Subject: Portable welding robot for shipyard decks

Hello,

We make welding equipment for shipyards and sell it through dealers. Yards still weld most stiffeners by hand, because nobody can carry a robot to the hull. We want a six-axis collaborative welding arm on a magnetic base. Two people set it down on bare deck, and one welder teaches it by leading the torch by hand and storing points without letting go.

Our weld programs assume a reach of 922 mm, from the shoulder axis to the last axis. The flange must carry 5 kg, torch and mount included, and each joint must reach 180°/s. Arm, base and torch together may weigh 35 kg. The base must stand inside a 420 mm circle between stiffeners, on plate of 10 mm or more. Yards would also like to use it on vertical plate. The torch must return to a taught point within 0.2 mm. If power fails, nothing may drop or let go.

Expect grinding dust, spatter and spray: IP54. The deck carries the welding return current, which must stay out of the arm. Helpers tug the torch hose with about 50 N.

It must fit:
- our cabinet: 48 V DC, a 48 V enable line from its safety relay, and CAN
- tools on an ISO 9409-1-50-4-M6 flange
- dealers' pedestals: four M8 on a 132 mm circle
- our MIG feeder: Euro connector, 32 mm hose, 350 A, 1.2 mm wire, M8 contact tips

We plan 300 a year at a works cost of about €9,000. We are a machining and assembly shop. We don't cut gears or wind motors, and no single tool may cost more than €10,000. Dealers must be able to repair a joint with hand tools.

Regards,
Product manager, welding equipment

## Design

**1. What a stretched arm asks of its shoulder**

The worst steady load is the arm held level with 5 kg at the flange. With estimated masses and levers, the shoulder (J2) carries 9.81 × (7.5 kg × 0.21 m + 3.8 × 0.65 + 4 × 0.88 + 5 × 1.0) = 123 N m. The same moment tries to tip the base. Wrist 1 (J4) carries an estimated 14.8 N m.

**2. Holding on to a deck without power**

Electromagnets would let go in a power cut. I use switchable permanent magnets: in each, one disc magnet turns over a fixed one. A knob turns only while pushed down 2.5 mm and locks at on and off.

There are three magnets, because a fourth would rock on bowed plate. Each should hold about 1.7 kN. The shoulder's peak is 180 N m, so the magnets must stand at least 180 / (1.5 × 1,700) = 71 mm from the middle. I put them at 140 mm, which resists 1,700 × 0.21 = 357 N m and keeps the base inside a 375 mm circle.

Twist is the weaker direction. At a friction of 0.2 the base resists 3 × 1,700 × 0.2 × 0.14 = 143 N m. The base joint (J1) can give 150 N m, so the controller limits it to 60 N m.

On a wall, magnets that slide would drop 31 kg on somebody. A steel lifting chain therefore comes in the box, rated for 500 kg, 16 times the robot's mass. One arm of the base points up. The chain goes in at the hand hold on one side of that arm and out at the other, and is hung without slack from a fixed point straight above. A textile strap would burn in the spatter. The chain touches only the base, which is insulated from the foot, so it brings no welding current into the robot's arm.

**3. One joint design in two sizes**

Six different joints would miss the cost aim. J1 to J3 share a 116 mm housing, and J4 to J6 an 81 mm one.

For the gear, a planetary unit with 3 arc minutes of backlash would move the last axis 0.00087 × 922 = 0.8 mm, four times the allowance. Strain wave gears of 100:1 avoid that, and we buy them with their crossed roller bearings.

| | J1 to J3 | J4 to J6 |
|---|---|---|
| Motor, steady | 1.73 N m | 0.25 N m |
| Joint, rated / peak | 138 / 150 N m (J2: 180) | 14 / 28 N m |
| Worst steady need on deck | 123 N m | 14.8 N m |
| Brake × 100 | J1 130, others 200 N m | 32 N m |

The large rating is 1.73 × 100 × 0.8 = 138 N m. Motors at 3,000 rpm give 30 rpm, or 180°/s. J1 has a weaker brake on purpose: 200 N m would twist the magnets on the deck.

**4. Returning to the taught point**

An encoder on the motor can't see the gear wind up. Each joint therefore has a second, absolute encoder on its output. A tube through the hollow motor shaft brings the output's angle back to the drive board and shields the wires. A selected shim sets the encoder's 0.4 mm air gap. Dowels, and at the bracket's stud a cone wedged against a flat, clock the round joints from tool ring to torch, so a refitted torch points the same way.

**5. Housings and arm tubes**

A pressure die would break the tooling limit. A large housing milled from solid would start as a block of 122 × 116 × 134 mm, about 5.1 kg. Sand-cast A356 with machined seats suits 900 housings a year of each size. The foot and elbow are cast the same way.

The upper arm is 6063 tube, 90 × 3 mm. The shoulder's 123 N m puts only about 8 MPa into its bored ends, and about three times that beside the screw holes, so stiffness sets the diameter. A 60 × 3 mm tube would bend 3.6 times as much. The forearm is 80 × 2.5 mm. Turned 6061 plugs are bonded and screwed into the tubes, except at the elbow, whose own spigot enters the forearm.

**6. Dust, spray and heat**

A rubber lip seals each turning gap. It runs on a hard-anodised ring bonded into the housing, so wear doesn't reach the casting. Each cap squeezes a foam gasket from 1.5 to 1.0 mm.

There is no fan. In the large joints, six thermal pads lead the drive board's heat into three pillars of the motor housing. An estimated 4.4 W leaves the hottest transistor near 105 °C; this needs a test.

**7. Keeping welding current out**

A 0.5 mm PET film, flanged bolt sleeves and ceramic dowels separate foot and base. The four M8 bolts are tightened to 20 N m: 20 / (0.2 × 0.008) = 12.5 kN each. Hardened washers spread this over the sleeves at 103 MPa.

At the tool, a 15 mm phenolic disc separates the torch mount from the arm. No screw or dowel crosses it.

**8. Torch, grip and hose**

The swan neck is bought. Its current tube has 90 mm² of copper, so 350 A gives 3.9 A/mm². A ring behind the torch is the welder's grip and holds three buttons that store a seam.

The hose slides through an acetal eye, 208 mm from the forearm's axis. At 50 N, the rod's M8 thread root above its lock nut sees 50 × 151 / 26.5 = 285 MPa. Mild steel would bend, so the rod is quenched and tempered 42CrMo4.

**9. Wires through turning joints**

Six fine-stranded wires carry 48 V, return, earth, enable and CAN from board to board. They twist inside the hollow joints, so they need no slip rings or outside loops. How long they last is to be tested. Each stretch between boards plugs in at both ends. A 3 A fuse at the elbow guards the thinner wrist wires.

**Making**

- Cast and machined: housings, foot, elbow. Patterns are cheap, and only the seats need accuracy.
- Turned: shafts, flanges, plates, tube plugs, most torch parts. They are round, so bores and seats can share a set-up.
- Milled: magnet housings and covers, torch bracket, clamps.
- Laser-cut: base plates, then bent where needed and welded; also film, shims and gaskets.
- Moulded: covers, cap rings, cable brackets, seals and bands, all small enough for simple moulds.
- Bought: gears, motors, brakes, bearings, encoders, magnets, neck, connectors.

**Assembly**

1. Build each joint module on the bench, set its encoder gap and run it in.
2. Weld the base, screw in the magnets on a flat plate, and bolt on the insulated foot.
3. Bolt module J1 to the foot, slide its housing over it and screw it from the cap end. Repeat for J2.
4. Build from the tool end inward to J3.
5. Bond the upper arm tube between the halves in a jig that holds J2 and J3 parallel. Slide the waiting bands over the screws.
6. Fit tool flange, grip ring, insulator, bracket and torch.
7. Close the caps, fit the hose prop and set the zeros.

**Service**

- Four screws open a cap and give access to the board.
- The housing's screws stand outside the board's rim, within reach of a long key once the cable bracket is off.
- Replacing an inner module means first taking off the arm beyond it.

**Check against the brief**

- Reach: met, 425 + 395 + 102 = 922 mm.
- Payload: missed by a little. J4 needs 14.8 N m in its worst pose against 14 rated. It may pass through with 5 kg, but not dwell there; an estimated 4.4 kg in all is free of this limit. Before release J4 needs the next larger gear, and with it a wider, heavier housing, unless you accept 4.4 kg; torch and mount weigh about 3.1 kg. That joint, and what its weight adds to J2's load, are still to be worked out; the model has the smaller gear and housing.
- Speed: met, 180°/s.
- Mass: met by estimate, about 31 kg of 35.
- Base circle: met, 375 mm of 420.
- Grip on 10 mm deck: 357 N m against a 180 N m peak; to be tested on scaled and painted plate.
- Vertical plate: missed in part. Stretched sideways, the arm asks about 124 N m of J1. Past 60 N m the drive trips and the brake closes, but its 130 N m leave too little for a tug on the hose. A hard stop may shift the base, so taught points must then be checked. On a wall the controller therefore keeps the torch and the hose eye within 500 mm of J1's axis, where a tug on the hose asks at most 50 × 0.5 = 25 N m, and refuses poses that load J1 steadily with more than 20 N m. That leaves 60 - 25 - 20 = 15 N m for moving. The chain runs up the plate above the base, where the torch could burn it, so the controller also keeps the torch below J1's axis and the arm off the chain. What remains is mainly seams below the base. The welder must first enter which way is up. The chain catches the robot if the magnets slide. Limits and chain are to be tested before release for walls; neither is in the model yet.
- Return within 0.2 mm: to be tested, also with the torch refitted, as its dowels have some 0.02 mm of play.
- Teaching without letting go: the seam buttons are in the grip, but the free-drive and point buttons are on the flange behind it; the reach is to be tested.
- Power failure: holding is met on deck, with J2's brake at 200 N m against 123 and J4's at 32 against 14.8. A stop from full speed isn't shown: J1's brake puts about 130 N m on magnets that resist an estimated 143. If they slip in a test, J1 needs a weaker brake, which the wall limits allow. On a wall, J1's brake has 130 N m against the 20 + 25 = 45 N m that the limits for vertical plate allow; without them the stretched arm would ask 124. The magnets resist 143 N m less what the robot's weight takes; to be tested, and never to be relied on without the chain.
- IP54: to be tested.
- Stray current: no metal path. The smallest air gaps are 3 mm at the tool, above sunk screw heads, and 0.5 mm at the foot, round the ceramic dowels, where the film's holes are wider than the dowels' own; the insulation is to be tested with grinding dust.
- Hose tug: a single one doesn't bend the rod, at 285 MPa against a yield of about 900. The thread's fatigue under many is to be worked out, and the rod thickened if it fails. The clamp's grip on the forearm is to be tested, and so is the wrist, because the hose slides in its eye and a pull along it reaches the torch. There it can add 50 × 0.29 = 14.5 N m to J4's 14.8, over the 28 N m peak, so J4's larger gear and its motor must be sized for both.
- Cabinet, flange, pedestal and feeder connections: met, with 48 V, enable and CAN, ISO 9409-1-50-4-M6, four M8 on 132 mm, and Euro connector, 32 mm hose and M8 tips.
- Torch at 350 A: heating to be tested.
- Repair with hand tools: met for the joint modules, with the dismantling named above. Missed for J4's housing: the bonded forearm tube hides its screws. Dealers must get it as one spare with the forearm and elbow, which unscrews at J3 and J4 but costs more than a housing.
- Tool limit and €9,000: not costed; suppliers' quotes must settle both before release.
- Hard stops: still missing. The controller alone keeps the wires from overtwisting, so each joint needs a stop pin before release.

design.py (build123d, millimetres) builds the pieces and their assembly, and ends with product, the parts list, where each made piece names the folder of its shop programs. Its other words: bodies: what moves as one, the first standing still; joins: how the copies of a body hold; joints: a tree, each at 0 in the pose drawn; stops: copies that meet at the end of a range; couples: gears, screws, belts and cables; springs: their two ends; cables: drawn only; order: each copy with the way it comes from, and how far; show: about six seconds of the product at work; stands: false if it is held, hung or bolted down; mounted: what a wall, door or bench holds; yearly: how many are made in a year; spec: the ratings, loads, sizes and flows of such a product; drives: what moves each axis; tools: tool points with their payload; unit: two parts of one bought reducer or screw; harnesses: wires and cables with their ends, holds and runs, cut to length. Part 1 of 4:

FILE: design.py
"""Portable six-axis welding cobot, 5 kg and 922 mm, on a magnetic base, with its MIG torch."""

import math
from collections import defaultdict
from dataclasses import dataclass
from types import SimpleNamespace

from build123d import *


# ---- Axes and pose
SHOULDER_HEIGHT = 152  # J2 above the foot's sole
UPPER_ARM = 425
FOREARM = 395
FLANGE_REACH = 100  # J5 to the tool flange's face
AXES = ("base", "shoulder", "elbow", "wrist 1", "wrist 2", "wrist 3")
POSE = (-35, -93, 61.5, -60, -90, 0)
LIMITS = ((-175, 175), (-265, 85), (-160, 160), (-265, 85), (-175, 175), (-175, 175))
SPEED = 180  # degrees a second
RATIO = 100

# ---- Fits, on the diameter, and edges
SLIP = 0.04  # pilots
BOND = 0.06  # bonded seats
TIGHT = 0.01  # bearing journals, k5
RETAINED = 0.02  # a bearing's seat that is filled with retaining compound
FLOATING = 0.02  # a journal on which its bearing slides, g6
DRIVEN = 0.04  # steel pressed into steel
PRESSED = 0.09  # in plastics, with a knurl or a set screw
LEAD = 0.5  # lead-in chamfer
EDGE = 0.3
PITCH = {2: 0.4, 2.5: 0.45, 3: 0.5, 4: 0.7, 5: 0.8, 6: 1, 8: 1.25}
CLEAR = {2: 2.4, 2.5: 2.9, 3: 3.4, 4: 4.5, 5: 5.5, 6: 6.6, 8: 9}
HEAD = {2: 3.8, 2.5: 4.5, 3: 5.5, 4: 7, 5: 8.5, 6: 10, 8: 13}  # ISO 4762
KEY = {2: 1.5, 2.5: 2, 3: 2.5, 4: 3, 5: 4, 6: 5, 8: 6}
SMALL_KEY = {2: 1.3, 2.5: 1.5, 3: 2, 4: 2.5, 6: 4}  # countersunk and button heads
SUNK_HEAD = 2.24  # ISO 10642, times the thread

# ---- Joints. z runs from the turning seam to the cap; the shell's branch points along x
SEAM_GAP = 0.6
PILOT_HEIGHT = 3
SPIGOT = 1.5  # centring steps inside the module
CAST_STOCK = 2  # on cored bores
GAP_GROOVE, GAP_DEPTH = 2.5, 2  # the gap seal's groove, and from its root to the track
WEAR_WALL, WEAR_BOND = 0.5, 0.15  # the wear ring, and room for its coat and its adhesive
GAP_SEAL_WIDTH, GAP_SEAL_WALL, GAP_SEAL_HEEL, GAP_SEAL_GRIP = 2.4, 0.85, 1.4, 0.15
LIP_REACH, LIP_WALL, LIP_PRESS = 1.8, 0.95, 0.4  # the play of pilots and wear ring takes 0.12 of the lip's bend
SEAL_WIDTH, TUBE_SEAL_WIDTH = 4, 3
SPRING_HEIGHT, SPRING_WAVES = 1.5, 4  # wave spring as fitted
RING_HEIGHT, RING_GAP, ROTOR_RING_GAP = 2, 1.4, 2  # encoder rings and their distances from the board; the rotor's clears the sockets' pins
HUB_GRIP, HUB_WEB, HUB_CLEAR, ENCODER_SHIM = 6, 1.5, 1, 0.5  # the output encoder's hub on the wire tube, and the shim that sets its air gap
PILLAR_BORE, PILLAR_WIDTH, PILLAR_LAND, PILLAR_THREAD = 58, 25, 6, 6  # the large motor housing's pillars, which carry and cool the board
HEAT_PAD, HEAT_PAD_T, HEAT_PAD_SQUEEZED, HEAT_PAD_CIRCLE, HEAT_PAD_SPREAD = 7, 0.5, 0.4, 66, 14
LEDGE_PIN_PRESS = 0.02  # the ledge pin's seat is reamed this much under size
DIAMOND_LAND = 1  # the ledge pin bears only along the circle, and leaves its holes 0.09 each way along the radius
BOARD_THICKNESS = 1.6
BRACKET_LIFT, BRACKET_WALL, BRACKET_POST, BRACKET_ARMS = 3.5, 3, 4.5, (4, 4, 6, 4)  # cable bracket
CAP_WALL, COVER_RIM, GASKET, GASKET_SQUEEZED = 2, 1.6, 1.5, 1
CAP_PLAY = 0.4
MARK_WIDTH, MARK_LENGTH, MARK_DEPTH = 2.4, 4, 0.7  # notches on both sides of a seam, which meet at the joint's zero
SHELL_MARK, FOOT_MARK, ELBOW_MARK, TOOL_MARK = (180,), (90,), (0,), (0,)
FACE_ANGLES = range(15, 360, 30)  # twelve screws in each joint face
LEDGE_ANGLES = (30, 60, 120, 150, 180, 210, 240, 300, 330)  # their grip passes the gear's torque to the shell
LEDGE_PIN_ANGLE = 0  # the pilots centre the module, and one diamond pin clocks it
KEEPER_ANGLES = (90, 270)  # screws that keep a loose module together
BRAKE_ANGLES = (0, 120, 240)
STANDOFF_ANGLES = (60, 180, 300)
HEAT_PAD_ANGLES = [a + side * HEAT_PAD_SPREAD for a in STANDOFF_ANGLES for side in (-1, 1)]
CAM_ANGLES = range(45, 360, 90)
CAP_ANGLES = range(45, 360, 90)
MOTOR_LEAD_ANGLE, BRAKE_LEAD_ANGLE, SENSOR_LEAD_ANGLE, SENSOR_LEAD_HOLE = 228, 260, 210, 2.5

LARGE = SimpleNamespace(  # J1 to J3
    name="Large", shell_d=116, branch_d=115, branch_z=74, branch_x=64, shell_top=135, cap_top=137, blend=8,
    ring_d=116, ring_bore=96, cap_circle=106, cap_screw=2.5, cap_screw_length=10, branch_marks=(0,),
    recess_d=113, rim_bore=99, rim_z=118, room_d=106, ledge=7, ledge_circle=85, gear_room=34,
    screw=4, small_screw=3, face_circle=102, face_thread=8.5, face_drill=12.5, pilot_d=92, dowel=4,
    flange_d=110, flange_t=5, gap_ring=107.6, tube_d=17, tube_bore=14, tube_seal_d=23, tail_bearing=(17, 23, 4),
    size=25, gear_d=110, hat_d=88, hat_t=3.3, teeth_d=63.5, race_d=89, roller=3.8, outer_top=28,
    spline_d=85, spline_t=10, spline_circle=77, spline_screws=12, cam_t=8, cam_web=4.5, cam_circle=32,
    plate_d=93, plate_t=8.5, plate_spigot=76, seal_d=50, front_bearing=(40, 52, 7), rear_bearing=(30, 42, 7),
    housing_d=76, housing_flange=5, rear_wall=9.5, shaft_bore=20, wave_spring=(35, 41, 0.5), lead_r=31.2, lead_hole=5.5,
    stator_d=70, stack=25, winding=4, stator_bore=51, stator_rim=2, rotor_bore=40,
    brake_d=56, brake_length=15, brake_circle=49, brake_screw=3, rotor_ring=(42, 50), output_ring=34, output_track=27, encoder_hub=22,
    standoff=22, standoff_circle=64.6, board_d=75, board_flat=31, bundle=3.4, side_tie=(46, -4, 106),
    face_screw_length=35, long_screw=20, cam_screw_length=10, keeper_length=12, brake_screw_length=16, ledge_pin=5, ledge_pin_length=16,
    rated=138, peak=150)  # the motor's 1.73 N m all day through a gear of 80%, within the gear's 140. The controller sets the peak
SMALL = SimpleNamespace(  # J4 to J6
    name="Small", shell_d=81, branch_d=80, branch_z=56, branch_x=46, shell_top=102, cap_top=102, blend=7,
    ring_d=77.6, ring_bore=63, cap_circle=71.6, cap_screw=2, cap_screw_length=8, branch_marks=(0, 270),
    recess_d=78, rim_bore=67.2, rim_z=89, room_d=72, ledge=6.5, ledge_circle=61, gear_room=24,
    screw=3, small_screw=2.5, face_circle=64, face_thread=6, face_drill=8, pilot_d=55, dowel=3,
    flange_d=74, flange_t=4, gap_ring=71.6, tube_d=10, tube_bore=8, tube_seal_d=14, tail_bearing=(10, 15, 4),
    size=14, gear_d=70, hat_d=54, hat_t=2.4, teeth_d=35.6, race_d=53.6, roller=2.8, outer_top=20,
    spline_d=50, spline_t=6, spline_circle=44, spline_screws=8, cam_t=5, cam_web=3, cam_circle=19.5,
    plate_d=68, plate_t=6, plate_spigot=53, seal_d=32, front_bearing=(25, 32, 4), rear_bearing=(20, 27, 4),
    housing_d=55, housing_flange=4, rear_wall=6.5, shaft_bore=12.5, wave_spring=(23, 26, 0.35), lead_r=21.9, lead_hole=4,
    stator_d=50, stack=8, winding=4, stator_bore=35, stator_rim=1.6, rotor_bore=26,
    brake_d=39, brake_length=12, brake_circle=34, brake_screw=2, rotor_ring=(32, 38), output_ring=29, output_track=22.5, encoder_hub=14,
    standoff=20, standoff_af=5, standoff_circle=45.6, board_d=54, board_flat=22, bundle=3, side_tie=(28, 0, 82),
    face_screw_length=25, long_screw=16, cam_screw_length=8, keeper_length=10, brake_screw_length=12, ledge_pin=4, ledge_pin_length=12,
    rated=14, peak=28)  # the gear's largest average torque; the motor could give 17
SHOULDER_PEAK = 180  # J2 lifts the whole arm: 2.25 N m of its motor at 15 A, within the gear's 204
for J in (LARGE, SMALL):  # the stack, from the seam to the cap
    J.seal_bore = J.gap_ring + 2 * GAP_DEPTH
    J.gap_ring_z = J.flange_t / 2 + 0.2
    J.wear_seat, J.wear_top = J.seal_bore + 2 * WEAR_WALL + WEAR_BOND, J.flange_t + 0.6
    J.gear_bore = J.seal_bore - 0.4
    J.hat_top = J.flange_t + J.hat_t
    J.inner_top = J.outer_top + 1
    J.spline_top = J.inner_top + J.spline_t
    J.cam_top = J.spline_top - 2
    J.cam_z = J.cam_top - J.cam_t
    J.shaft_z = J.cam_z + J.cam_web
    J.seal_z = J.spline_top - SPIGOT
    J.front_bearing_z = J.seal_z + SEAL_WIDTH + 1
    J.plate_end = J.front_bearing_z + J.front_bearing[2]
    J.plate_top = J.spline_top + J.plate_t
    J.ledge_z = J.plate_top + J.housing_flange
    J.ledge_top = J.ledge_z + J.ledge
    J.pin_seat = J.plate_t - 1.5  # of the ledge pin, in the front plate
    J.pin_entry = J.ledge_pin_length - J.pin_seat - J.housing_flange  # and in the shell
    J.stack_z = J.plate_end + 1 + J.winding
    J.stack_top = J.stack_z + J.stack
    J.rear_bearing_z = J.stack_top + J.winding + 1
    J.spring_z = J.rear_bearing_z + J.rear_bearing[2]
    J.brake_z = J.rear_bearing_z + J.rear_wall
    J.brake_top = J.brake_z + J.brake_length
    J.brake_seat = J.rear_bearing[0] - 0.5
    J.ring_seat = J.rear_bearing[0] - 2  # also across the brake's two flats
    J.ring_z = J.brake_top + 0.5
    J.board_z = J.brake_z + J.standoff
    J.board_top = J.board_z + BOARD_THICKNESS
    J.disc_top = J.board_z - RING_GAP
    J.disc_z = J.disc_top - RING_HEIGHT
    J.shaft_top = J.shim_z = J.disc_z - ENCODER_SHIM
    J.tube_z, J.tube_top = 2, J.shim_z - HUB_WEB
    J.encoder_hub_z = J.tube_top - HUB_GRIP
    J.tail_bearing_top = J.encoder_hub_z - HUB_CLEAR
    J.tail_bearing_z = J.tail_bearing_top - J.tail_bearing[2]
    J.hub_top = J.flange_t + 8
    J.seal_track = J.front_bearing[0] - 0.1  # the front bearing passes over it untouched
    J.beside = J.bundle / 2 + 2.2  # from a bundle to the post that it is tied to
    J.cover_z = J.cap_top - CAP_WALL - COVER_RIM
    J.recess_z = J.cover_z - GASKET_SQUEEZED

# ---- Magnetic base
BASE_HEIGHT, BASE_CLEAR = 62, 3
BASE_ARMS = (68, 188, 308)  # directions of the three arms
BASE_BEND, BASE_TIP = 96, 174  # along an arm
SIDE_THICKNESS, SIDE_RADIUS, SIDE_ANGLE = 4, 6, 30
SIDE_SLOT, SIDE_SLOT_Z = (80, 29), 32
TOP_THICKNESS, TOP_REACH = 12, 90
MAGNET_AT, MAGNET_LENGTH, MAGNET_WIDTH, MAGNET_CORNER = 140, 94, 58, 20
MAGNET_STEEL, MAGNET_TOP = 45, 63
MAGNET_SCREW_X, MAGNET_SCREW_Z = 24, 22
MAGNET_COVER_SCREW = (33, 14)
DISC_D, DISC_HEIGHT, DISC_FLOOR, DISC_PLAY, SHIM = 50, 20, 3.5, 0.2, 0.5
POLE_GAP = (52, 1.5)  # it narrows the pole faces until they carry 1.5 T and hold 1.7 kN on 10 mm plate
SWITCH_TURN = 185  # from on to off; on lies 5 degrees past the discs' dead centre, so their field holds it against its stop
DISC_TOP, DISC_SLOT = DISC_FLOOR + 2 * DISC_HEIGHT + SHIM, 5
KNOB_PUSH = 2.5  # the knob turns only while it is pushed down
FORK_D, FORK_TONGUE, FORK_DEPTH = 36, 8, 4.8
FORK_Z, FORK_TOP = DISC_TOP + KNOB_PUSH, 51.5
STOP_R, STOP_PIN, STOP_PRESS, STOP_GROOVE, STOP_DEPTH, STOP_POCKET = 13, 4, 0.03, 4.6, 2.9, 5.4
STOP_PLAY = math.degrees((STOP_GROOVE - STOP_PIN) / 2 / STOP_R)
STOP_ANGLES = (90 + STOP_PLAY, 90 + SWITCH_TURN - STOP_PLAY)
LOCK_SPRING_D, LOCK_SPRING_WIRE, LOCK_SPRING_LENGTH = 5.6, 0.7, 12  # as fitted
LOCK_SPRING_Z = DISC_TOP - DISC_SLOT
SPINDLE_D, SPINDLE_TOP, KNOB_PIN_Z = 10, 84, 74
KNOB_PIN, KNOB_PIN_LENGTH, STOP_PIN_LENGTH = 3, 16, 10
KNOB_Z, KNOB_HUB, KNOB_SPAN, KNOB_ARM, KNOB_HEIGHT = 67, 17, 54, 15, 30
KNOB_STUD, KNOB_STUD_HEIGHT = 6, 1.5  # on the end of each arm
SIDE_OFFSET = BASE_BEND / 2 + (MAGNET_WIDTH / 2 + SIDE_THICKNESS) * math.cos(math.radians(SIDE_ANGLE))  # middle to a side's outer face

# ---- Foot: four M8 on a 132 circle and two dowels
FOOT_D, FOOT_RIM, FOOT_CONE = 149, 16, 66
FOOT_HEIGHT = SHOULDER_HEIGHT - LARGE.branch_z
FOOT_CIRCLE, FOOT_SEAT, FOOT_POCKET, FOOT_FLARE = 132, 15, 16.8, 25  # the scallops open outward, and die out at the top of the cone
FOOT_ANGLES, FOOT_DOWEL_ANGLES, FOOT_DOWEL = range(45, 360, 90), (90, 270), 8
FOOT_ROOM, FOOT_ROOM_TOP, FOOT_BOSS, FOOT_DOWEL_BOSS = (132, 102), 64, 28, 18
SOCKET_X, SOCKET_Z, SOCKET_PAD = 75, 26, 32
FOOT_FILM, FOOT_DOWEL_LENGTH, BOLT_SLEEVE_D, BOLT_SLEEVE_HEAD, BOLT_SLEEVE_RIM = 0.5, 14, 10, 16, 2  # they insulate the arm from the work
FOOT_WASHER = (8.4, 15, 1.6)  # the bolts are tightened to 20 N m: 12.5 kN, 103 MPa on the sleeve's rim and on the metal under it
EARTH_R, EARTH_Z, EARTH_ANGLE, EARTH_BOSS = 55, 10, 180, 20

# ---- Upper arm and forearm
UPPER_TUBE_D, UPPER_WALL, UPPER_SPIGOT, UPPER_SCREW_Z = 90, 3, 24, 14
UPPER_SPAN = UPPER_ARM - 2 * LARGE.branch_x  # between the branch faces
TUBE_SCREW_ANGLES = range(0, 360, 90)
TUBE_BOND, TUBE_SKIM = 0.2, 0.6  # room for the adhesive, and what is bored out of a drawn tube's ends
BAND_RIM, BAND_LENGTH = 10, 24
BAND_STRETCH = 0.02  # its bores are moulded this much under size
FORE_TUBE_D, FORE_WALL, FORE_SPIGOT, FORE_SCREW = 80, 2.5, 22, 12
ELBOW_COLLAR, ELBOW_THROAT, ELBOW_WALL = 6, 18, 5
ELBOW_END = LARGE.branch_d / 2 + ELBOW_THROAT  # J3 to the forearm tube
FORE_LENGTH = FOREARM - SMALL.branch_x - ELBOW_END
FORE_END_BORE, FORE_END_GRIP, FORE_SCREW_ANGLES = 48, 7, (90, 270)

# ---- Hose prop on the forearm
PROP_AT, PROP_WIDTH, PROP_D, PROP_EAR, PROP_EAR_T, PROP_SCREW, PROP_SLIT = 182, 16, 92, 57.5, 7.5, 52, 1
PROP_BOSS, PROP_BOSS_WIDTH, ROD_D, ROD_FOOT, ROD_THREAD = 53, 16, 8, 41, 19
HOSE_D, HOSE_HEIGHT, EYE_D, EYE_BORE, EYE_BOSS, EYE_CHAMFER = 32, 208, 43, 35, 33, 1.5
EYE_EAR, EYE_EAR_T, EYE_SCREW = 32, 5.5, 27.5

# ---- Tool end. z runs outward from the face of the flange, ISO 9409-1-50-4-M6; the torch stands toward x
TOOL_D, TOOL_RING = 80, 16
TOOL_SEAM = SMALL.branch_z - FLANGE_REACH
TOOL_SPLIT = TOOL_SEAM + TOOL_RING
TOOL_ROOM, TOOL_FLOOR, TOOL_CIRCLE = 60, 9, 71.2
TOOL_ANGLES = [22.5 + 45 * k for k in range(8)]
ISO_D, ISO_STEP, ISO_RECESS, ISO_RECESS_DEPTH, ISO_CIRCLE, ISO_PIN = 63, 4, 31.5, 5, 50, 6
ISO_ANGLES = range(45, 360, 90)
TOOL_BUTTON_Z, TOOL_BUTTON_ANGLES, TOOL_SOCKET_ANGLE, SPOT_FACE = -16, (0, 270), 135, 1.5
TOOL_BOARD_D, TOOL_BOARD_CIRCLE, TOOL_BOARD_LIFT = 46, 39, 3
TOOL_BOARD_ANGLES = range(22, 360, 90)
GRIP_D, GRIP_PLATE, GRIP_END = 84, 11, 73  # the button ring
GRIP_BORE, GRIP_SPIGOT, GRIP_CIRCLE, GRIP_DOWEL_ANGLE, GRIP_GLAND_ANGLE = 62, 64, 70, 245, 160  # the flange screws pass its bore, beside the gland's lead
GRIP_ANGLES = range(20, 360, 90)
GRIP_BUTTONS_Z, GRIP_GLAND_Z = (24, 40, 56), 32
INSULATOR_D, INSULATOR_END, ADAPTER_END, ADAPTER_CIRCLE, ADAPTER_PILOT = 80, 88, 98, 48, 30
STUD_NECK, STUD_D, STUD_FLAT = 21, 16, 7

# ---- Torch bracket and clamp
BRACKET_Z, BRACKET_HEAD, BRACKET_T, BRACKET_CORNER, BRACKET_CHAMFER = 106, 134, 24, 10, 1.5
CLAMP_Z, CLAMP_END, CLAMP_AF, CLAMP_SLIT, CLAMP_SCREW = 216, 244, 60, 1, 24.5
CLAMP_MIDDLE = (CLAMP_Z + CLAMP_END) / 2
TORCH_X = 130
BRACKET_HEEL, BRACKET_LEG = -23, (62, 88)
BRACKET_KNEES = (148, 190)  # where the outer and the inner edge turn upright
BRACKET_THROAT = 34
BRACKET_POCKET, BRACKET_POCKET_SIZE = ((52, 128), (69, 160)), (17, 4)
LAP_SCREWS = ((88, 225), (75, 235))
COTTER_X, COTTER_D, COTTER_HEAD, COTTER_RIM, COTTER_LENGTH = 12.5, 14, 22, 2, 14
COTTER_ANGLE, COTTER_DRAW = 15, 1  # its cone, and the room to draw it in

# ---- Torch, on the same z as the tool end; cooled by its gas
TORCH_TOP, TORCH_TAPER, TORCH_SEAM, TORCH_COLLAR, TORCH_END = 79, 104, 128, 199, 250
TORCH_TOP_D, TORCH_D, TORCH_COLLAR_D, TORCH_SEAT_D = 42, 50, 56, 40
TORCH_PLUG_Z, TORCH_PLUG_ANGLE, TORCH_PLUG_D, TORCH_PLUG_HOLE = 184, -42, 19, 14
TORCH_BORE, SLEEVE_D, SLEEVE_Z, CORE_D, CORE_Z, CORE_HEAD, CORE_END = 43, 32, 205, 24, 172, 252, 272
POWER_PIN, POWER_PIN_LENGTH, GAS_BORE, NECK_SOCKET, NECK_SOCKET_DEPTH, NECK_PIN_R = 13, 28, 6, 15.6, 14, 11.5
NUT_D, NUT_END, NUT_SHOULDER, NUT_FLUTES, NUT_FLUTE_D = 54, 285, 3, 10, 8
NUT_CORE_D, NUT_CORE_END, NECK_SPIGOT, ROOT_BUSH, NECK_BUSH = 42, 279, 17, 30, 8
TORCH_DOWEL, TORCH_KEY, TORCH_KEY_LENGTH, TORCH_KEY_Z = 4, 5, 20, 210
TORCH_BOND, KEYWAY_LENGTH, KEYWAY_DEPTH = 0.1, 6, 4.5  # sleeve and core slide in with heat-proof epoxy, and are turned until the key enters
O_RING_CORD, O_RING_DEPTH = 1.5, 1.3  # the gas seals
HOSE_ROOT, HOSE_PITCH, HOSE_RING_Z, HOSE_RING_D, HOSE_BORE, PIN_FLAT = 28, 4, 100, 38, 9, 6
PIN_NOSE, PIN_STEP, PIN_RING, PIN_RING_Z = 12, CORE_Z + 19, 9.5, CORE_Z + 24  # the gas seal sits on a thinner nose, and passes the set screw's hole untouched
NECK_D, NECK_WALL, NECK_KNEE, NECK_BEND, NECK_RADIUS, NECK_TAIL = 22, 1, 439, 22, 66, 47
NECK_FLANGE, NECK_BUSH_RIM, CURRENT_D, CURRENT_BORE, CURRENT_SOCKET = 4, 2, 14, 9, 15  # 90 mm2 of copper for 350 A
NECK_Z = CORE_END + NECK_FLANGE + NECK_BUSH_RIM
SEAT_Z, NOZZLE_Z, NOZZLE_STEP, NOZZLE_GROOVE, NOZZLE_CONE, NOZZLE_END = 27, 33, 54, 66, 78, 112  # along the tail, from the knee
NOZZLE_D, NOZZLE_WAIST, NOZZLE_TIP, NOZZLE_BORE, NOZZLE_MOUTH = 28, 26, 18, 21, 14
HOLDER_D, HOLDER_AF, HOLDER_END, GAS_HOLES_Z, GUARD_END = 14, 12, 82, 66, 72
LINER_D, LINER_BORE, GAS_HOLE_ANGLES = 4, 2, range(0, 360, 90)
HOLDER_Z = NECK_TAIL + NECK_BUSH_RIM

X, Y, Z = Vector(1, 0, 0), Vector(0, 1, 0), Vector(0, 0, 1)
UP = (Align.CENTER, Align.CENTER, Align.MIN)
DOWN = (Align.CENTER, Align.CENTER, Align.MAX)
FLIP = Rot(180, 0, 0)


# ---- Features that many pieces share

@dataclass
class Holes:
    """Like holes. Each place is a mouth, with z out of the metal; thread is the tapped length, bore a counterbore's diameter and depth."""
    places: list
    d: float
    depth: float
    through: bool = False
    thread: float = 0
    fine: float = 0
    bore: tuple = (0, 0)
    sink: float = 0
    reamed: bool = False

    @property
    def pitch(self):
        return self.fine or PITCH[self.d]

    @property
    def drill(self):
        return round(self.d - self.pitch + 0.01, 1) if self.thread else self.d


@dataclass
class Thread:
    """A thread round a piece's own axis, from its open end to its inner one."""
    male: bool
    d: float
    pitch: float
    start: float
    end: float


def polar(r, angle):
    return r * math.cos(math.radians(angle)), r * math.sin(math.radians(angle))


def frame(origin, x, z):
    return Plane(origin, x_dir=x, z_dir=z).location


def on_circle(d, z, angles, down=False):
    return [Rot(0, 0, a) * Pos(d / 2, 0, z) * (FLIP if down else Pos()) for a in angles]


def round_wall(d, z, angles):
    return [Rot(0, 0, a) * Pos(d / 2, 0, z) * Rot(0, 90, 0) for a in angles]


def clearance(places, screw, depth, **more):
    return Holes(places, CLEAR[screw], depth, through=True, **more)


def tapped(places, screw, length):
    return Holes(places, screw, length + 3 * PITCH[screw], thread=length)


def tapped_through(places, screw, depth, **more):
    return Holes(places, screw, depth, through=True, thread=depth, **more)


def corners(steps):
    """(radius, z) round a half section that is given as (diameter, z) or (diameter, z, chamfer)."""
    spots, out = [Vector(d / 2, z) for d, z, *_ in steps], []
    for k, (here, step) in enumerate(zip(spots, steps)):
        near = (spots[k - 1], spots[(k + 1) % len(spots)])
        out += [here + (other - here).normalized() * step[2] for other in near] if len(step) > 2 else [here]
    return [(round(p.X, 4), round(p.Y, 4)) for p in out]


def half_section(steps):
    with BuildSketch(Plane.XZ) as sketch:
        Polygon(*corners(steps), align=None)
    return sketch.sketch


def ring(bore, d, z0, z1, edge=0):
    """The half section of a plain ring; edge breaks its outer corners."""
    cut = (edge,) if edge else ()
    return [(bore, z0), (d, z0, *cut), (d, z1, *cut), (bore, z1)]


def hole_body(h):
    steps = [(0, 0), (h.d, 0)]
    if h.bore[0]:
        steps[1:] = [(h.bore[0], 0), (h.bore[0], -h.bore[1]), (h.d, -h.bore[1])]
    elif h.sink:
        steps[1:] = [(h.sink, 0), (h.d, (h.d - h.sink) / 2)]
    if h.through:
        steps += [(h.d, -h.depth), (0, -h.depth)]
    else:
        steps += [(h.d, -h.thread), (h.drill, -h.thread)] if h.thread else []
        steps += [(h.drill, -h.depth), (0, -h.depth - 0.3 * h.drill)]
    with BuildPart() as body:
        revolve(half_section(steps))
    return body.part


def drill(holes):
    """Cuts each pattern of holes out of the piece that is being built."""
    for pattern in holes.values():
        body = hole_body(pattern)
        with Locations(*pattern.places):
            add(body, mode=Mode.SUBTRACT)


def joint_face(J, at):
    """What a link offers a joint: twelve threads and a dowel hole round the pilot bore."""
    return {"face": Holes([at * p for p in on_circle(J.face_circle, 0, FACE_ANGLES)], J.screw, J.face_drill, thread=J.face_thread),
            "dowel": Holes([at * p for p in on_circle(J.face_circle, 0, [0])], J.dowel, J.dowel + 3, reamed=True)}


def dowel_holes(at, d):
    """A dowel's tight hole under the place, and its slip hole in the piece that meets it there."""
    return SimpleNamespace(tight=Holes([at], d, d + 3, reamed=True), slip=Holes([at * FLIP], d + 0.02, d + 1, reamed=True))


def zero_marks(d, angles, at):
    """Cuts the notches into the rim of a face; the place's z points out of the metal."""
    with BuildSketch(Plane(at)) as notches:
        with Locations(*on_circle(d + 4 + MARK_WIDTH - 2 * MARK_DEPTH, 0, angles)):
            SlotCenterToCenter(4, MARK_WIDTH)
    extrude(notches.sketch, -MARK_LENGTH, mode=Mode.SUBTRACT)


def pilot_bore(J):
    return [(0, 0), (J.pilot_d + 2 * LEAD, 0), (J.pilot_d, -LEAD), (J.pilot_d, -PILOT_HEIGHT - 1), (0, -PILOT_HEIGHT - 1)]


def branch(J):
    return frame((J.branch_x, 0, J.branch_z), Y, X)


# ---- Joint shells and caps

def shell_skin(J):
    """Barrel and branch, blended, before their ends are trimmed."""
    with BuildPart() as skin:
        Cylinder(J.shell_d / 2, 3 * J.cap_top, rotation=(0, 0, 180))
        with BuildSketch(Plane((0, 0, J.branch_z), x_dir=Z, z_dir=X)):
            Circle(J.branch_d / 2)
        extrude(amount=1.5 * J.branch_x)
        fillet(skin.edges().filter_by(GeomType.BSPLINE), J.blend)
    return skin.part


def shell_room(J, past=1):
    """The cored room: the ledge runs all round, as a bridge across the branch."""
    front, back, neck, rim = J.ledge_z - SPIGOT, J.ledge_top + SPIGOT, J.housing_d - 2 * CAST_STOCK, J.rim_bore - 2 * CAST_STOCK
    with BuildPart() as room:
        with BuildSketch(Plane((0, 0, J.branch_z), x_dir=Z, z_dir=X)):
            Circle(J.pilot_d / 2 - CAST_STOCK)
        extrude(amount=J.branch_x + past)
        revolve(half_section(ring(neck - 2, J.room_d + 3, front - 1, back + 1)), mode=Mode.SUBTRACT)
        revolve(half_section([(0, -past), (J.room_d, -past), (J.room_d, front - 2), (J.room_d - 4, front), (neck, front), (neck, back), (J.room_d - 4, back),
                              (J.room_d, back + 2), (J.room_d, J.rim_z - 5), (rim, J.rim_z), (rim, J.shell_top + past), (0, J.shell_top + past)]))
    return room.part


def shell_bores(J):
    return [(0, SEAM_GAP), (J.wear_seat + 2 * EDGE, SEAM_GAP), (J.wear_seat, SEAM_GAP + EDGE), (J.wear_seat, J.wear_top), (J.gear_bore, J.wear_top),
            (J.gear_bore, J.gear_room), (J.plate_d + 2, J.gear_room),
            (J.plate_d + 2, J.ledge_z), (J.housing_d, J.ledge_z), (J.housing_d, J.ledge_top), (J.rim_bore, J.ledge_top), (J.rim_bore, J.recess_z),
            (J.recess_d, J.recess_z), (J.recess_d, J.shell_top), (0, J.shell_top)]


def shell_holes(J):
    return {**joint_face(J, branch(J)),
            "ledge": clearance(on_circle(J.ledge_circle, J.ledge_z, LEDGE_ANGLES, down=True), J.screw, J.ledge),
            "pin": Holes(on_circle(J.ledge_circle, J.ledge_z, [LEDGE_PIN_ANGLE], down=True), J.ledge_pin + 0.02, J.pin_entry + 1, reamed=True),
            "cap": tapped(on_circle(J.cap_circle, J.recess_z, CAP_ANGLES), J.cap_screw, J.cap_screw_length - 3.5)}


def shell(J):
    with BuildPart() as part:
        add(shell_skin(J))
        with Locations((J.branch_x, 0, SEAM_GAP)):
            Box(2 * J.shell_d, 2 * J.shell_d, J.shell_top - SEAM_GAP, align=(Align.MAX, Align.CENTER, Align.MIN), mode=Mode.INTERSECT)
        add(shell_room(J), mode=Mode.SUBTRACT)
        revolve(half_section(shell_bores(J)), mode=Mode.SUBTRACT)
        revolve(branch(J) * half_section(pilot_bore(J)), Axis((0, 0, J.branch_z), X), mode=Mode.SUBTRACT)
        drill(shell_holes(J))
        zero_marks(J.shell_d, SHELL_MARK, Pos(0, 0, SEAM_GAP) * FLIP)
        zero_marks(J.branch_d, J.branch_marks, branch(J))
    return part.part


def make_large_shell():
    return shell(LARGE)


def make_small_shell():
    return shell(SMALL)


def wear_ring_steps(J):
    d = J.wear_seat - WEAR_BOND
    return [(J.seal_bore, SEAM_GAP, EDGE), (d, SEAM_GAP), (d, J.wear_top), (J.seal_bore, J.wear_top)]


def wear_ring(J):
    """The gap seal's hard track, bonded into the shell's mouth; it is renewed with the seal."""
    with BuildPart() as part:
        revolve(half_section(wear_ring_steps(J)))
    return part.part


def make_large_wear_ring():
    return wear_ring(LARGE)


def make_small_wear_ring():
    return wear_ring(SMALL)


def gap_seal_steps(J):
    bore, heel, tip, half = J.gap_ring - 2 * GAP_SEAL_GRIP, J.gap_ring + 2 * GAP_SEAL_HEEL, J.seal_bore + 2 * LIP_PRESS, GAP_SEAL_WIDTH / 2
    base = bore + 2 * GAP_SEAL_WALL
    return [(bore, -half), (base, -half), (base, half - GAP_SEAL_WALL), (tip - 2 * LIP_WALL, half - LIP_REACH), (tip, half - LIP_REACH), (heel, half), (bore, half)]


def gap_seal(J):
    """Drawn free. It grips the output flange's groove; its greased lip points at the seam, so dust and water press it shut."""
    with BuildPart() as part:
        revolve(half_section(gap_seal_steps(J)))
    return part.part


def make_large_gap_seal():
    return gap_seal(LARGE)


def make_small_gap_seal():
    return gap_seal(SMALL)


def cover_steps(J):
    rim, crown, top = J.recess_d - CAP_PLAY, J.ring_bore - CAP_PLAY, J.cover_z + COVER_RIM
    return [(0, top), (crown - 2 * CAP_WALL + 0.8, top), (crown - 2 * CAP_WALL + 1.2, J.cover_z), (J.cap_circle - 0.1, J.cover_z), (J.cap_circle, J.recess_z),
            (rim, J.recess_z), (rim - 0.1, top), (crown, top), (crown - 0.1, J.cap_top, EDGE), (0, J.cap_top)]


def cover(J):
    """Its rim lands on the shell outside the screws, and so sets the gasket's squeeze."""
    with BuildPart() as part:
        revolve(half_section(cover_steps(J)))
        fillet(part.edges().filter_by(GeomType.CIRCLE).sort_by(SortBy.RADIUS)[0], CAP_WALL / 4)
        drill({"screws": clearance(on_circle(J.cap_circle, J.cover_z + COVER_RIM, CAP_ANGLES), J.cap_screw, COVER_RIM + GASKET_SQUEEZED)})
    return part.part


def make_large_cover():
    return cover(LARGE)


def make_small_cover():
    return cover(SMALL)


def cap_ring_holes(J):
    return {"screws": clearance(on_circle(J.cap_circle, J.cap_top, CAP_ANGLES), J.cap_screw, CAP_WALL, sink=SUNK_HEAD * J.cap_screw)}


def cap_ring(J):
    """Presses the cover's rim onto its gasket."""
    z = J.cap_top - CAP_WALL
    with BuildPart() as part:
        revolve(half_section([(J.ring_bore, z), (J.ring_d, z), (J.ring_d - 0.1, J.cap_top, LEAD), (J.ring_bore + 0.1, J.cap_top)]))
        drill(cap_ring_holes(J))
    return part.part


def make_large_cap_ring():
    return cap_ring(LARGE)


def make_small_cap_ring():
    return cap_ring(SMALL)


def cap_gasket(J):
    """Closed-cell EPDM foam, inside the screws."""
    with BuildPart() as part:
        with BuildSketch():
            Circle((J.cap_circle - CAP_PLAY) / 2)
            Circle(J.ring_bore / 2 - 1, mode=Mode.SUBTRACT)
            with Locations(*[polar(J.cap_circle / 2, a) for a in CAP_ANGLES]):
                Circle(CLEAR[J.cap_screw] / 2, mode=Mode.SUBTRACT)
        extrude(amount=GASKET)
    return part.part


def make_large_cap_gasket():
    return cap_gasket(LARGE)


def make_small_cap_gasket():
    return cap_gasket(SMALL)


# ---- Joint modules: the made pieces

def output_flange_steps(J):
    pilot, hub, top, groove = J.pilot_d - SLIP, J.tube_d + 8, J.hub_top, (J.gap_ring_z - GAP_GROOVE / 2, J.gap_ring_z + GAP_GROOVE / 2)
    return [(J.tube_bore, 0, 1.5), (pilot - 8, 0), (pilot - 8, -PILOT_HEIGHT), (pilot, -PILOT_HEIGHT, LEAD), (pilot, 0), (J.flange_d, 0),
            (J.flange_d, groove[0]), (J.gap_ring, groove[0]), (J.gap_ring, groove[1]), (J.flange_d, groove[1]), (J.flange_d, J.flange_t, EDGE),
            (J.hat_d - SLIP, J.flange_t), (J.hat_d - SLIP, J.flange_t + SPIGOT, EDGE), (hub, J.flange_t + SPIGOT), (hub, top, LEAD),
            (J.tube_d, top, LEAD), (J.tube_d, J.tube_z), (J.tube_bore, J.tube_z)]


def output_flange_holes(J):
    return {"face": clearance(on_circle(J.face_circle, 0, FACE_ANGLES, down=True), J.screw, J.flange_t),
            "keepers": clearance(on_circle(J.face_circle - 1, 0, KEEPER_ANGLES, down=True), J.small_screw, J.flange_t, sink=SUNK_HEAD * J.small_screw),
            "dowel": Holes(on_circle(J.face_circle, 0, [0], down=True), J.dowel + 0.02, J.flange_t, through=True, reamed=True)}


def output_flange(J):
    with BuildPart() as part:
        revolve(half_section(output_flange_steps(J)))
        drill(output_flange_holes(J))
    return part.part


def make_large_output_flange():
    return output_flange(LARGE)


def make_small_output_flange():
    return output_flange(SMALL)


def wire_tube_steps(J):
    root, journal = J.tube_d + DRIVEN, J.tube_d - FLOATING
    return [(J.tube_bore, J.tube_z, 0.2), (root, J.tube_z, 0.4), (root, J.hub_top), (journal, J.hub_top), (journal, J.tube_top, 0.4), (J.tube_bore, J.tube_top, 0.2)]


def wire_tube(J):
    """Turns with the output: keeps the wires off the rotor and brings the output's angle back to the board."""
    with BuildPart() as part:
        revolve(half_section(wire_tube_steps(J)))
    return part.part


def make_large_wire_tube():
    return wire_tube(LARGE)


def make_small_wire_tube():
    return wire_tube(SMALL)


def encoder_hub_steps(J):
    spigot, top = J.tube_d - RETAINED, J.disc_top - 0.2
    return [(J.tube_d, J.encoder_hub_z, EDGE), (J.encoder_hub, J.encoder_hub_z, EDGE), (J.encoder_hub, J.shim_z), (spigot, J.shim_z), (spigot, top, EDGE),
            (J.tube_bore, top, 0.4), (J.tube_bore, J.tube_top), (J.tube_d, J.tube_top)]


def encoder_hub(J):
    """Bonded over the wire tube's ground end; its shoulder holds the output encoder's disc square."""
    with BuildPart() as part:
        revolve(half_section(encoder_hub_steps(J)))
    return part.part


def make_large_encoder_hub():
    return encoder_hub(LARGE)


def make_small_encoder_hub():
    return encoder_hub(SMALL)


def driver_ways(J):
    """Notches that let the face screws and their driver past the small module's flanges."""
    with BuildSketch(Plane.XY.offset(J.spline_top)) as notches:
        with PolarLocations(J.face_circle / 2 + 5, len(FACE_ANGLES), FACE_ANGLES[0]):
            SlotCenterToCenter(10, HEAD[J.screw] + 1)
    return notches.sketch


def front_plate_steps(J):
    shaft, bearing, _ = J.front_bearing
    nose = J.teeth_d + 3.5 - SLIP
    return [(J.seal_d, J.seal_z, EDGE), (nose, J.seal_z, EDGE), (nose, J.spline_top), (J.plate_d, J.spline_top, EDGE), (J.plate_d, J.plate_top, EDGE),
            (J.plate_spigot - SLIP, J.plate_top), (J.plate_spigot - SLIP, J.plate_end, EDGE), (bearing + RETAINED, J.plate_end, EDGE), (bearing + RETAINED, J.front_bearing_z),
            (bearing - 3, J.front_bearing_z), (bearing - 3, J.seal_z + SEAL_WIDTH), (J.seal_d, J.seal_z + SEAL_WIDTH)]


def spline_angles(J):
    return [FACE_ANGLES[0] + 360 / J.spline_screws * k for k in range(J.spline_screws)]


def front_plate_holes(J):
    deep = J.plate_end - J.spline_top
    return {"spline": clearance(on_circle(J.spline_circle, J.plate_end, spline_angles(J)), J.screw, deep, bore=(HEAD[J.screw] + 0.5, deep - 4)),
            "ledge": tapped_through(on_circle(J.ledge_circle, J.plate_top, LEDGE_ANGLES), J.screw, J.plate_t),
            "pin": Holes(on_circle(J.ledge_circle, J.plate_top, [LEDGE_PIN_ANGLE]), J.dowel - LEDGE_PIN_PRESS, J.plate_t, through=True, reamed=True),
            "keepers": tapped_through(on_circle(J.ledge_circle, J.plate_top, KEEPER_ANGLES), J.small_screw, J.plate_t)}


def front_plate(J):
    with BuildPart() as part:
        revolve(half_section(front_plate_steps(J)))
        drill(front_plate_holes(J))
        if J is SMALL:
            extrude(driver_ways(J), J.plate_t, mode=Mode.SUBTRACT)
    return part.part


def make_large_front_plate():
    return front_plate(LARGE)


def make_small_front_plate():
    return front_plate(SMALL)


def motor_housing_steps(J):
    shaft, bearing, _ = J.rear_bearing
    pilot, barrel, shoulder, seat = J.housing_d - SLIP, J.housing_d - 1, J.stator_d - J.stator_rim, J.spring_z + SPRING_HEIGHT
    rear = [(barrel, J.board_z, EDGE), (PILLAR_BORE, J.board_z, EDGE), (PILLAR_BORE, J.brake_z)] if J is LARGE else [(barrel, J.brake_z, 1)]
    return [(J.plate_spigot, J.plate_top, 0.4), (J.plate_d, J.plate_top, EDGE), (J.plate_d, J.ledge_z, EDGE), (barrel, J.ledge_z), (barrel, J.ledge_z + 2),
            (pilot, J.ledge_z + 2), (pilot, J.ledge_top - 1), (barrel, J.ledge_top), *rear, (shaft + 2, J.brake_z), (shaft + 2, seat), (bearing, seat),
            (bearing, J.rear_bearing_z, EDGE), (shoulder, J.rear_bearing_z), (shoulder, J.stack_top), (J.stator_d + BOND, J.stack_top),
            (J.stator_d + BOND, J.plate_end + 0.3, EDGE), (J.plate_spigot, J.plate_end + 0.3)]


def motor_housing_holes(J):
    board = (tapped(on_circle(J.standoff_circle, J.board_z, STANDOFF_ANGLES), J.small_screw, PILLAR_THREAD) if J is LARGE
             else tapped_through(on_circle(J.standoff_circle, J.brake_z, STANDOFF_ANGLES), J.small_screw, J.rear_wall))
    return {"ledge": clearance(on_circle(J.ledge_circle, J.ledge_z, LEDGE_ANGLES), J.screw, J.housing_flange),
            "keepers": clearance(on_circle(J.ledge_circle, J.ledge_z, KEEPER_ANGLES), J.small_screw, J.housing_flange, sink=SUNK_HEAD * J.small_screw),
            "pin": Holes(on_circle(J.ledge_circle, J.ledge_z, [LEDGE_PIN_ANGLE]), J.ledge_pin + 0.02, J.housing_flange, through=True, reamed=True),
            "brake": tapped_through(on_circle(J.brake_circle, J.brake_z, BRAKE_ANGLES), J.brake_screw, J.rear_wall),
            "board": board,
            "leads": Holes(on_circle(2 * J.lead_r, J.brake_z, [MOTOR_LEAD_ANGLE]), J.lead_hole, J.rear_wall, through=True),
            "sensor": Holes(on_circle(2 * J.lead_r, J.brake_z, [SENSOR_LEAD_ANGLE]), SENSOR_LEAD_HOLE, J.rear_wall, through=True)}


def between_pillars(width):
    with BuildSketch(Plane.XY.offset(LARGE.board_z)) as windows:
        Circle(LARGE.housing_d / 2)
        with Locations(*on_circle(LARGE.standoff_circle, 0, STANDOFF_ANGLES)):
            Rectangle(LARGE.housing_d - PILLAR_BORE, width, mode=Mode.SUBTRACT)
    return windows.sketch


def motor_housing(J):
    """The stator's sleeve and the rear bearing plate in one. The large one reaches past the brake with three pillars, which lead the board's heat to the shell."""
    with BuildPart() as part:
        revolve(half_section(motor_housing_steps(J)))
        drill(motor_housing_holes(J))
        if J is LARGE:
            extrude(between_pillars(PILLAR_WIDTH), -J.standoff, mode=Mode.SUBTRACT)
            extrude(between_pillars(PILLAR_LAND), -HEAT_PAD_SQUEEZED, mode=Mode.SUBTRACT)
        else:
            extrude(driver_ways(J), J.ledge_z - J.spline_top, mode=Mode.SUBTRACT)
    return part.part


def make_large_motor_housing():
    return motor_housing(LARGE)


def make_small_motor_housing():
    return motor_housing(SMALL)


def input_shaft_steps(J):
    front, rear, rotor, collar = J.front_bearing[0] + TIGHT, J.rear_bearing[0] + TIGHT, J.rotor_bore - SLIP, J.front_bearing[0] + 2.6
    tail, seal, journal_z = J.tail_bearing[1] + RETAINED, J.shaft_z + TUBE_SEAL_WIDTH, J.front_bearing_z - LEAD
    mouth = J.tail_bearing[1] + LEAD  # round the encoder hub
    return [(J.shaft_bore, seal), (J.tube_seal_d, seal), (J.tube_seal_d, J.shaft_z, EDGE), (J.seal_track, J.shaft_z, LEAD), (J.seal_track, journal_z), (front, journal_z),
            (front, J.plate_end), (collar, J.plate_end), (collar, J.stack_z - 2), (rotor, J.stack_z - 2),
            (rotor, J.stack_top + 2, LEAD), (rear + 2.6, J.stack_top + 2), (rear + 2.6, J.rear_bearing_z), (rear, J.rear_bearing_z), (rear, J.spring_z), (J.brake_seat, J.spring_z + 1),
            (J.brake_seat, J.ring_z), (J.ring_seat - SLIP, J.ring_z), (J.ring_seat - SLIP, J.shaft_top, EDGE), (mouth, J.shaft_top, EDGE),
            (mouth, J.tail_bearing_top + LEAD), (tail, J.tail_bearing_top), (tail, J.tail_bearing_z), (J.shaft_bore, J.tail_bearing_z)]


def input_shaft_holes(J):
    return {"cam": tapped(on_circle(J.cam_circle, J.shaft_z, CAM_ANGLES, down=True), J.small_screw, 6.5)}


def input_shaft(J):
    with BuildPart() as part:
        revolve(half_section(input_shaft_steps(J)))
        with BuildSketch(Plane.XY.offset(J.brake_z)):  # two flats drive the brake disc
            with PolarLocations(J.ring_seat / 2 + 2, 2):
                Rectangle(4, J.brake_seat)
        extrude(amount=J.ring_z - J.brake_z, mode=Mode.SUBTRACT)
        drill(input_shaft_holes(J))
    return part.part


def make_large_input_shaft():
    return input_shaft(LARGE)


def make_small_input_shaft():
    return input_shaft(SMALL)


def cable_bracket(J):
    """Arms on two of the board's screws carry the posts to which the wires are tied: one beside the axis, one toward the branch."""
    feet, top = [polar(J.standoff_circle / 2, a) for a in STANDOFF_ANGLES[1:]], BRACKET_LIFT + BRACKET_WALL
    post, knee, peg = polar(J.beside, BOARD_FLATS[1]), (J.board_flat + 3, -0.64 * J.board_flat), (J.side_tie[0], J.side_tie[1] - J.beside)
    with BuildPart() as part:
        with BuildSketch(Plane.XY.offset(BRACKET_LIFT)):
            for (start, end), width in zip(((feet[0], post), (post, feet[1]), (feet[1], knee), (knee, peg)), BRACKET_ARMS):
                SlotCenterPoint((Vector(start) + Vector(end)) / 2, start, width)
        extrude(amount=BRACKET_WALL)
        with Locations((*peg, BRACKET_LIFT)):
            Cone(1.55, 1.7, J.board_top + BRACKET_LIFT + 3 - J.side_tie[2], align=DOWN)
        with Locations(*feet):
            Cone(J.small_screw + 0.1, J.small_screw + 0.2, BRACKET_LIFT, align=UP)
            with Locations((0, 0, BRACKET_LIFT)):
                Cylinder(J.small_screw + 0.2, BRACKET_WALL, align=UP)
            Cone(CLEAR[J.small_screw] / 2 + 0.08, CLEAR[J.small_screw] / 2, top, align=UP, mode=Mode.SUBTRACT)
        with Locations((*post, top)):
            Cone(1.7, 1.6, BRACKET_POST, align=UP)
    return part.part


def make_large_cable_bracket():
    return cable_bracket(LARGE)


def make_small_cable_bracket():
    return cable_bracket(SMALL)


# ---- Joint modules: the bought units

def make_flexspline(J):
    cup = J.teeth_d - 1.6
    with BuildPart() as part:
        revolve(half_section([(J.hat_d, J.flange_t, 0.4), (J.gear_d, J.flange_t), (J.gear_d, J.hat_top), (cup + 1, J.hat_top), (cup + 1, J.inner_top), (J.teeth_d, J.inner_top),
                              (J.teeth_d, J.cam_top), (cup, J.cam_top), (cup, J.hat_top - 0.5), (J.hat_d, J.hat_top - 0.5)]))
        drill({"face": clearance(on_circle(J.face_circle, J.hat_top, FACE_ANGLES), J.screw, J.hat_t),
               "keepers": clearance(on_circle(J.face_circle - 1, J.hat_top, KEEPER_ANGLES), J.small_screw, J.hat_t)})
    return part.part


def raceway(J):
    z, half = (J.hat_top + J.outer_top) / 2, (J.roller + 0.2) / math.sqrt(2)
    return half_section([(J.race_d - 2 * half, z), (J.race_d, z - half), (J.race_d + 2 * half, z), (J.race_d, z + half)])


def outer_race_holes(J):
    return {"face": clearance(on_circle(J.face_circle, J.outer_top, FACE_ANGLES), J.screw, J.outer_top - J.hat_top),
            "keepers": tapped(on_circle(J.face_circle - 1, J.hat_top, KEEPER_ANGLES, down=True), J.small_screw, 5)}


def make_outer_race(J):
    with BuildPart() as part:
        revolve(half_section([(J.race_d + 0.8, J.hat_top), (J.gear_d, J.hat_top), (J.gear_d, J.outer_top, EDGE), (J.race_d + 0.8, J.outer_top)]))
        revolve(raceway(J), mode=Mode.SUBTRACT)
        drill(outer_race_holes(J))
    return part.part


def inner_race_holes(J):
    return {"spline": tapped(on_circle(J.spline_circle, J.inner_top, spline_angles(J)), J.screw, 7.5)}


def make_inner_race(J):
    with BuildPart() as part:
        revolve(half_section(ring(J.teeth_d + 2, J.race_d - 0.8, J.hat_top + 1, J.inner_top)))
        revolve(raceway(J), mode=Mode.SUBTRACT)
        drill(inner_race_holes(J))
    return part.part

def make_crossed_rollers(J):
    z = (J.hat_top + J.outer_top) / 2
    with BuildPart() as part:
        revolve(half_section(ring(J.race_d - 0.3, J.race_d + 0.3, z - 0.6, z + 0.6)))  # cage
        with Locations(*[at * Rot(0, 45 * (-1) ** k, 0) for k, at in enumerate(on_circle(J.race_d, z, range(5, 360, 10)))]):
            Cylinder(J.roller / 2, J.roller - 0.2)
    return part.part


def make_circular_spline(J):
    with BuildPart() as part:
        revolve(half_section([(J.teeth_d + 0.3, J.inner_top), (J.spline_d, J.inner_top), (J.spline_d, J.spline_top, EDGE), (J.teeth_d + 3.5, J.spline_top, 0.4),
                              (J.teeth_d + 3.5, J.seal_z - 0.2), (J.teeth_d + 0.3, J.seal_z - 0.2)]))
        drill({"spline": clearance(on_circle(J.spline_circle, J.spline_top, spline_angles(J)), J.screw, J.spline_t)})
    return part.part


def wave_generator_holes(J):
    return {"cam": clearance(on_circle(J.cam_circle, J.cam_z, CAM_ANGLES, down=True), J.small_screw, J.cam_web)}


def make_wave_generator(J):
    """The cam in its thin ball bearing, drawn round."""
    d, seat = J.teeth_d - 1.9, J.seal_track + SLIP
    with BuildPart() as part:
        revolve(half_section([(J.shaft_bore, J.cam_z), (d, J.cam_z, EDGE), (d, J.cam_top, EDGE), (seat, J.cam_top, EDGE), (seat, J.shaft_z), (J.shaft_bore, J.shaft_z)]))
        for z in (J.cam_z, J.cam_top - 1):  # between the bearing's rings
            revolve(half_section(ring(0.82 * d, 0.95 * d, z, z + 1)), mode=Mode.SUBTRACT)
        drill(wave_generator_holes(J))
    return part.part


def make_stator(J):
    with BuildPart() as part:
        revolve(half_section(ring(J.stator_bore, J.stator_d, J.stack_z, J.stack_top, EDGE)))
        with BuildSketch(Plane.XY.offset(J.stack_z)):  # mouths of the 18 slots
            with PolarLocations(J.stator_bore / 2, 18):
                Rectangle(2.4, 1.2)
        extrude(amount=J.stack, mode=Mode.SUBTRACT)
    return part.part


def make_windings(J):
    bore, d = J.stator_bore + 2.6, J.stator_d - 2 * J.stator_rim
    with BuildPart() as part:
        for z, way in ((J.stack_z, -1), (J.stack_top, 1)):
            end = z + way * J.winding
            revolve(half_section([(bore, z), (d, z), (d, end, 1), (bore, end, 1)]))
            with Locations(*on_circle((bore + d) / 2, end, range(0, 360, 20))):  # between the coils
                Box(J.winding + 4, 0.9, 1.5 * J.winding, mode=Mode.SUBTRACT)
        for angle, hole in ((MOTOR_LEAD_ANGLE, J.lead_hole), (SENSOR_LEAD_ANGLE, SENSOR_LEAD_HOLE)):  # sleeves of the phases' and the thermistor's leads
            with Locations(*on_circle(2 * J.lead_r, J.stack_top + 1, [angle])):
                Cylinder(hole / 2 - 0.4, J.brake_z - J.stack_top - 1, align=UP)
    return part.part


def make_rotor(J):
    d = J.stator_bore - 1.2
    with BuildPart() as part:
        revolve(half_section([(J.rotor_bore, J.stack_z - 2, EDGE), (d, J.stack_z - 2), (d, J.stack_top + 2), (J.rotor_bore, J.stack_top + 2)]))
        with BuildSketch(Plane.XY.offset(J.stack_z - 2)):  # between the 20 magnets
            with PolarLocations(d / 2, 20):
                Rectangle(4.5, 0.5)
        extrude(amount=J.stack + 4, mode=Mode.SUBTRACT)
    return part.part


def bearing_ring(bore, d, width, ball, circle):
    with BuildSketch(Plane.XZ) as sketch:
        with Locations(((bore + d) / 4, width / 2)):
            Rectangle((d - bore) / 2, width)
        chamfer(sketch.vertices(), EDGE)
        with Locations((circle / 2, width / 2)):
            Circle(ball / 2, mode=Mode.SUBTRACT)
    return sketch.sketch


def make_bearing_outer(bore, d, width):
    circle, ball = (bore + d) / 2, (d - bore) / 4
    with BuildPart() as part:
        revolve(bearing_ring(circle + 0.6 * ball, d, width, ball + 0.15, circle))
    return part.part


def make_bearing_inner(bore, d, width):
    """The inner ring with its balls."""
    circle, ball = (bore + d) / 2, (d - bore) / 4
    with BuildPart() as part:
        revolve(bearing_ring(bore, circle - 0.6 * ball, width, ball / 2, circle))
        with Locations(*on_circle(circle, width / 2, FACE_ANGLES)):
            Sphere(ball / 2)
    return part.part


def lip_seal(shaft, d, z, width):
    """Its lip faces the gear's grease."""
    wall = (d - shaft) / 5
    with BuildPart() as part:
        revolve(half_section([(shaft, z + 1), (shaft + 0.8 * wall, z + 0.4), (shaft + 1.5 * wall, z + width - 1), (d - wall, z + width - 1), (d - wall, z), (d, z),
                              (d, z + width, EDGE), (shaft + 0.7 * wall, z + width)]))
    return part.part


def make_shaft_seal(J):
    return lip_seal(J.seal_track, J.seal_d, J.seal_z, SEAL_WIDTH)


def make_tube_seal(J):
    """Keeps the grease out of the hollow shaft, and so off the encoders and the brake."""
    return lip_seal(J.tube_d - FLOATING, J.tube_seal_d, J.shaft_z, TUBE_SEAL_WIDTH)


def make_wave_spring(J):
    """At working height; it pushes on the rear bearing's outer ring harder than the gear's thrust can lift the shaft."""
    (bore, d, strip), step = J.wave_spring, 180 / SPRING_WAVES
    with BuildPart() as part:
        for k in range(2 * SPRING_WAVES):
            z = (SPRING_HEIGHT - strip) * (k % 2)
            revolve(Rot(0, 0, step * k) * half_section(ring(bore, d, z, z + strip)), revolution_arc=step - 2)
            revolve(Rot(0, 0, step * (k + 1) - 2) * half_section(ring(bore, d, 0, SPRING_HEIGHT)), revolution_arc=2)
    return part.part


BRAKE_PLATE, BRAKE_DISC, BRAKE_YOKE, BRAKE_HEADS = 1.5, 4, 6, 3.5  # tops of the end plate and the disc, the yoke's face, the screws' counterbores


def brake_holes(J):
    return {"screws": clearance(on_circle(J.brake_circle, J.brake_top, BRAKE_ANGLES), J.brake_screw, J.brake_length, bore=(HEAD[J.brake_screw] + 0.4, BRAKE_HEADS))}


def brake_coil_steps(J):
    return ring(J.brake_seat + 3.5, J.brake_circle - HEAD[J.brake_screw] - 1.5, J.brake_z + BRAKE_YOKE, J.brake_top - 1.5)


def make_brake_yoke(J):
    with BuildPart() as part:
        revolve(half_section(ring(J.brake_seat + 1.5, J.brake_d, J.brake_z, J.brake_z + BRAKE_PLATE)))
        with Locations(*on_circle(J.brake_circle, J.brake_z, BRAKE_ANGLES)):  # spacer sleeves
            Cylinder(J.brake_screw - 0.2, BRAKE_YOKE + 1, align=UP)
        revolve(half_section(ring(J.brake_seat + 1.5, J.brake_d, J.brake_z + BRAKE_YOKE, J.brake_top)))
        revolve(half_section(brake_coil_steps(J)), mode=Mode.SUBTRACT)
        with Locations(*on_circle(J.brake_d + 3, J.brake_z + BRAKE_YOKE, [BRAKE_LEAD_ANGLE])):  # outlet of the leads
            Box(5, 4, 3, align=UP)
        drill(brake_holes(J))
    return part.part


def make_brake_coil(J):
    with BuildPart() as part:
        revolve(half_section(brake_coil_steps(J)))
    return part.part


def make_brake_armature(J):
    """Drawn released; without current the unit's springs press it onto the disc."""
    with BuildPart() as part:
        with BuildSketch(Plane.XY.offset(J.brake_z + BRAKE_DISC)):
            Circle(J.brake_d / 2)
            Circle(J.brake_seat / 2 + 0.75, mode=Mode.SUBTRACT)
            with PolarLocations(J.brake_circle / 2, len(BRAKE_ANGLES)):
                Circle(J.brake_screw - 0.15, mode=Mode.SUBTRACT)
        extrude(amount=BRAKE_YOKE - BRAKE_DISC)
    return part.part


def make_brake_disc(J):
    with BuildPart() as part:
        with BuildSketch(Plane.XY.offset(J.brake_z + BRAKE_PLATE + 0.08)):
            Circle(J.brake_circle / 2 - J.brake_screw - 0.3)
        extrude(amount=BRAKE_DISC - BRAKE_PLATE - 0.16)
        with BuildSketch(Plane.XY.offset(J.brake_z)):
            Circle((J.brake_seat + BOND) / 2)
            Rectangle(J.ring_seat + BOND, J.brake_d, mode=Mode.INTERSECT)
        extrude(amount=BRAKE_YOKE, mode=Mode.SUBTRACT)
    return part.part


def make_rotor_encoder_ring(J):
    """As many poles as the motor has, so it gives the angle of commutation; their field dies away before the output's tracks."""
    (bore, d), top = J.rotor_ring, J.board_z - ROTOR_RING_GAP
    with BuildPart() as part:
        revolve(half_section([(J.ring_seat, J.ring_z, EDGE), (d, J.ring_z), (d, top), (bore, top), (bore, J.shaft_top), (J.ring_seat, J.shaft_top)]))
    return part.part


def make_output_encoder_ring(J):
    """Two fine tracks, one pole pair apart, give the joint's absolute angle; their chip reads differences, and is blind to a field from outside."""
    with BuildPart() as part:
        revolve(half_section([(J.tube_d, J.disc_z, 0.2), (J.output_ring, J.disc_z), (J.output_ring, J.disc_top), (J.tube_d, J.disc_top)]))
    return part.part


def make_encoder_shim(J):
    """Chosen for each module with a depth gauge from the board's seats, so that the disc runs 0.4 +-0.05 under its chip; drawn at the middle of its range."""
    return make_spacer(J.tube_d + 0.5, J.encoder_hub, ENCODER_SHIM)
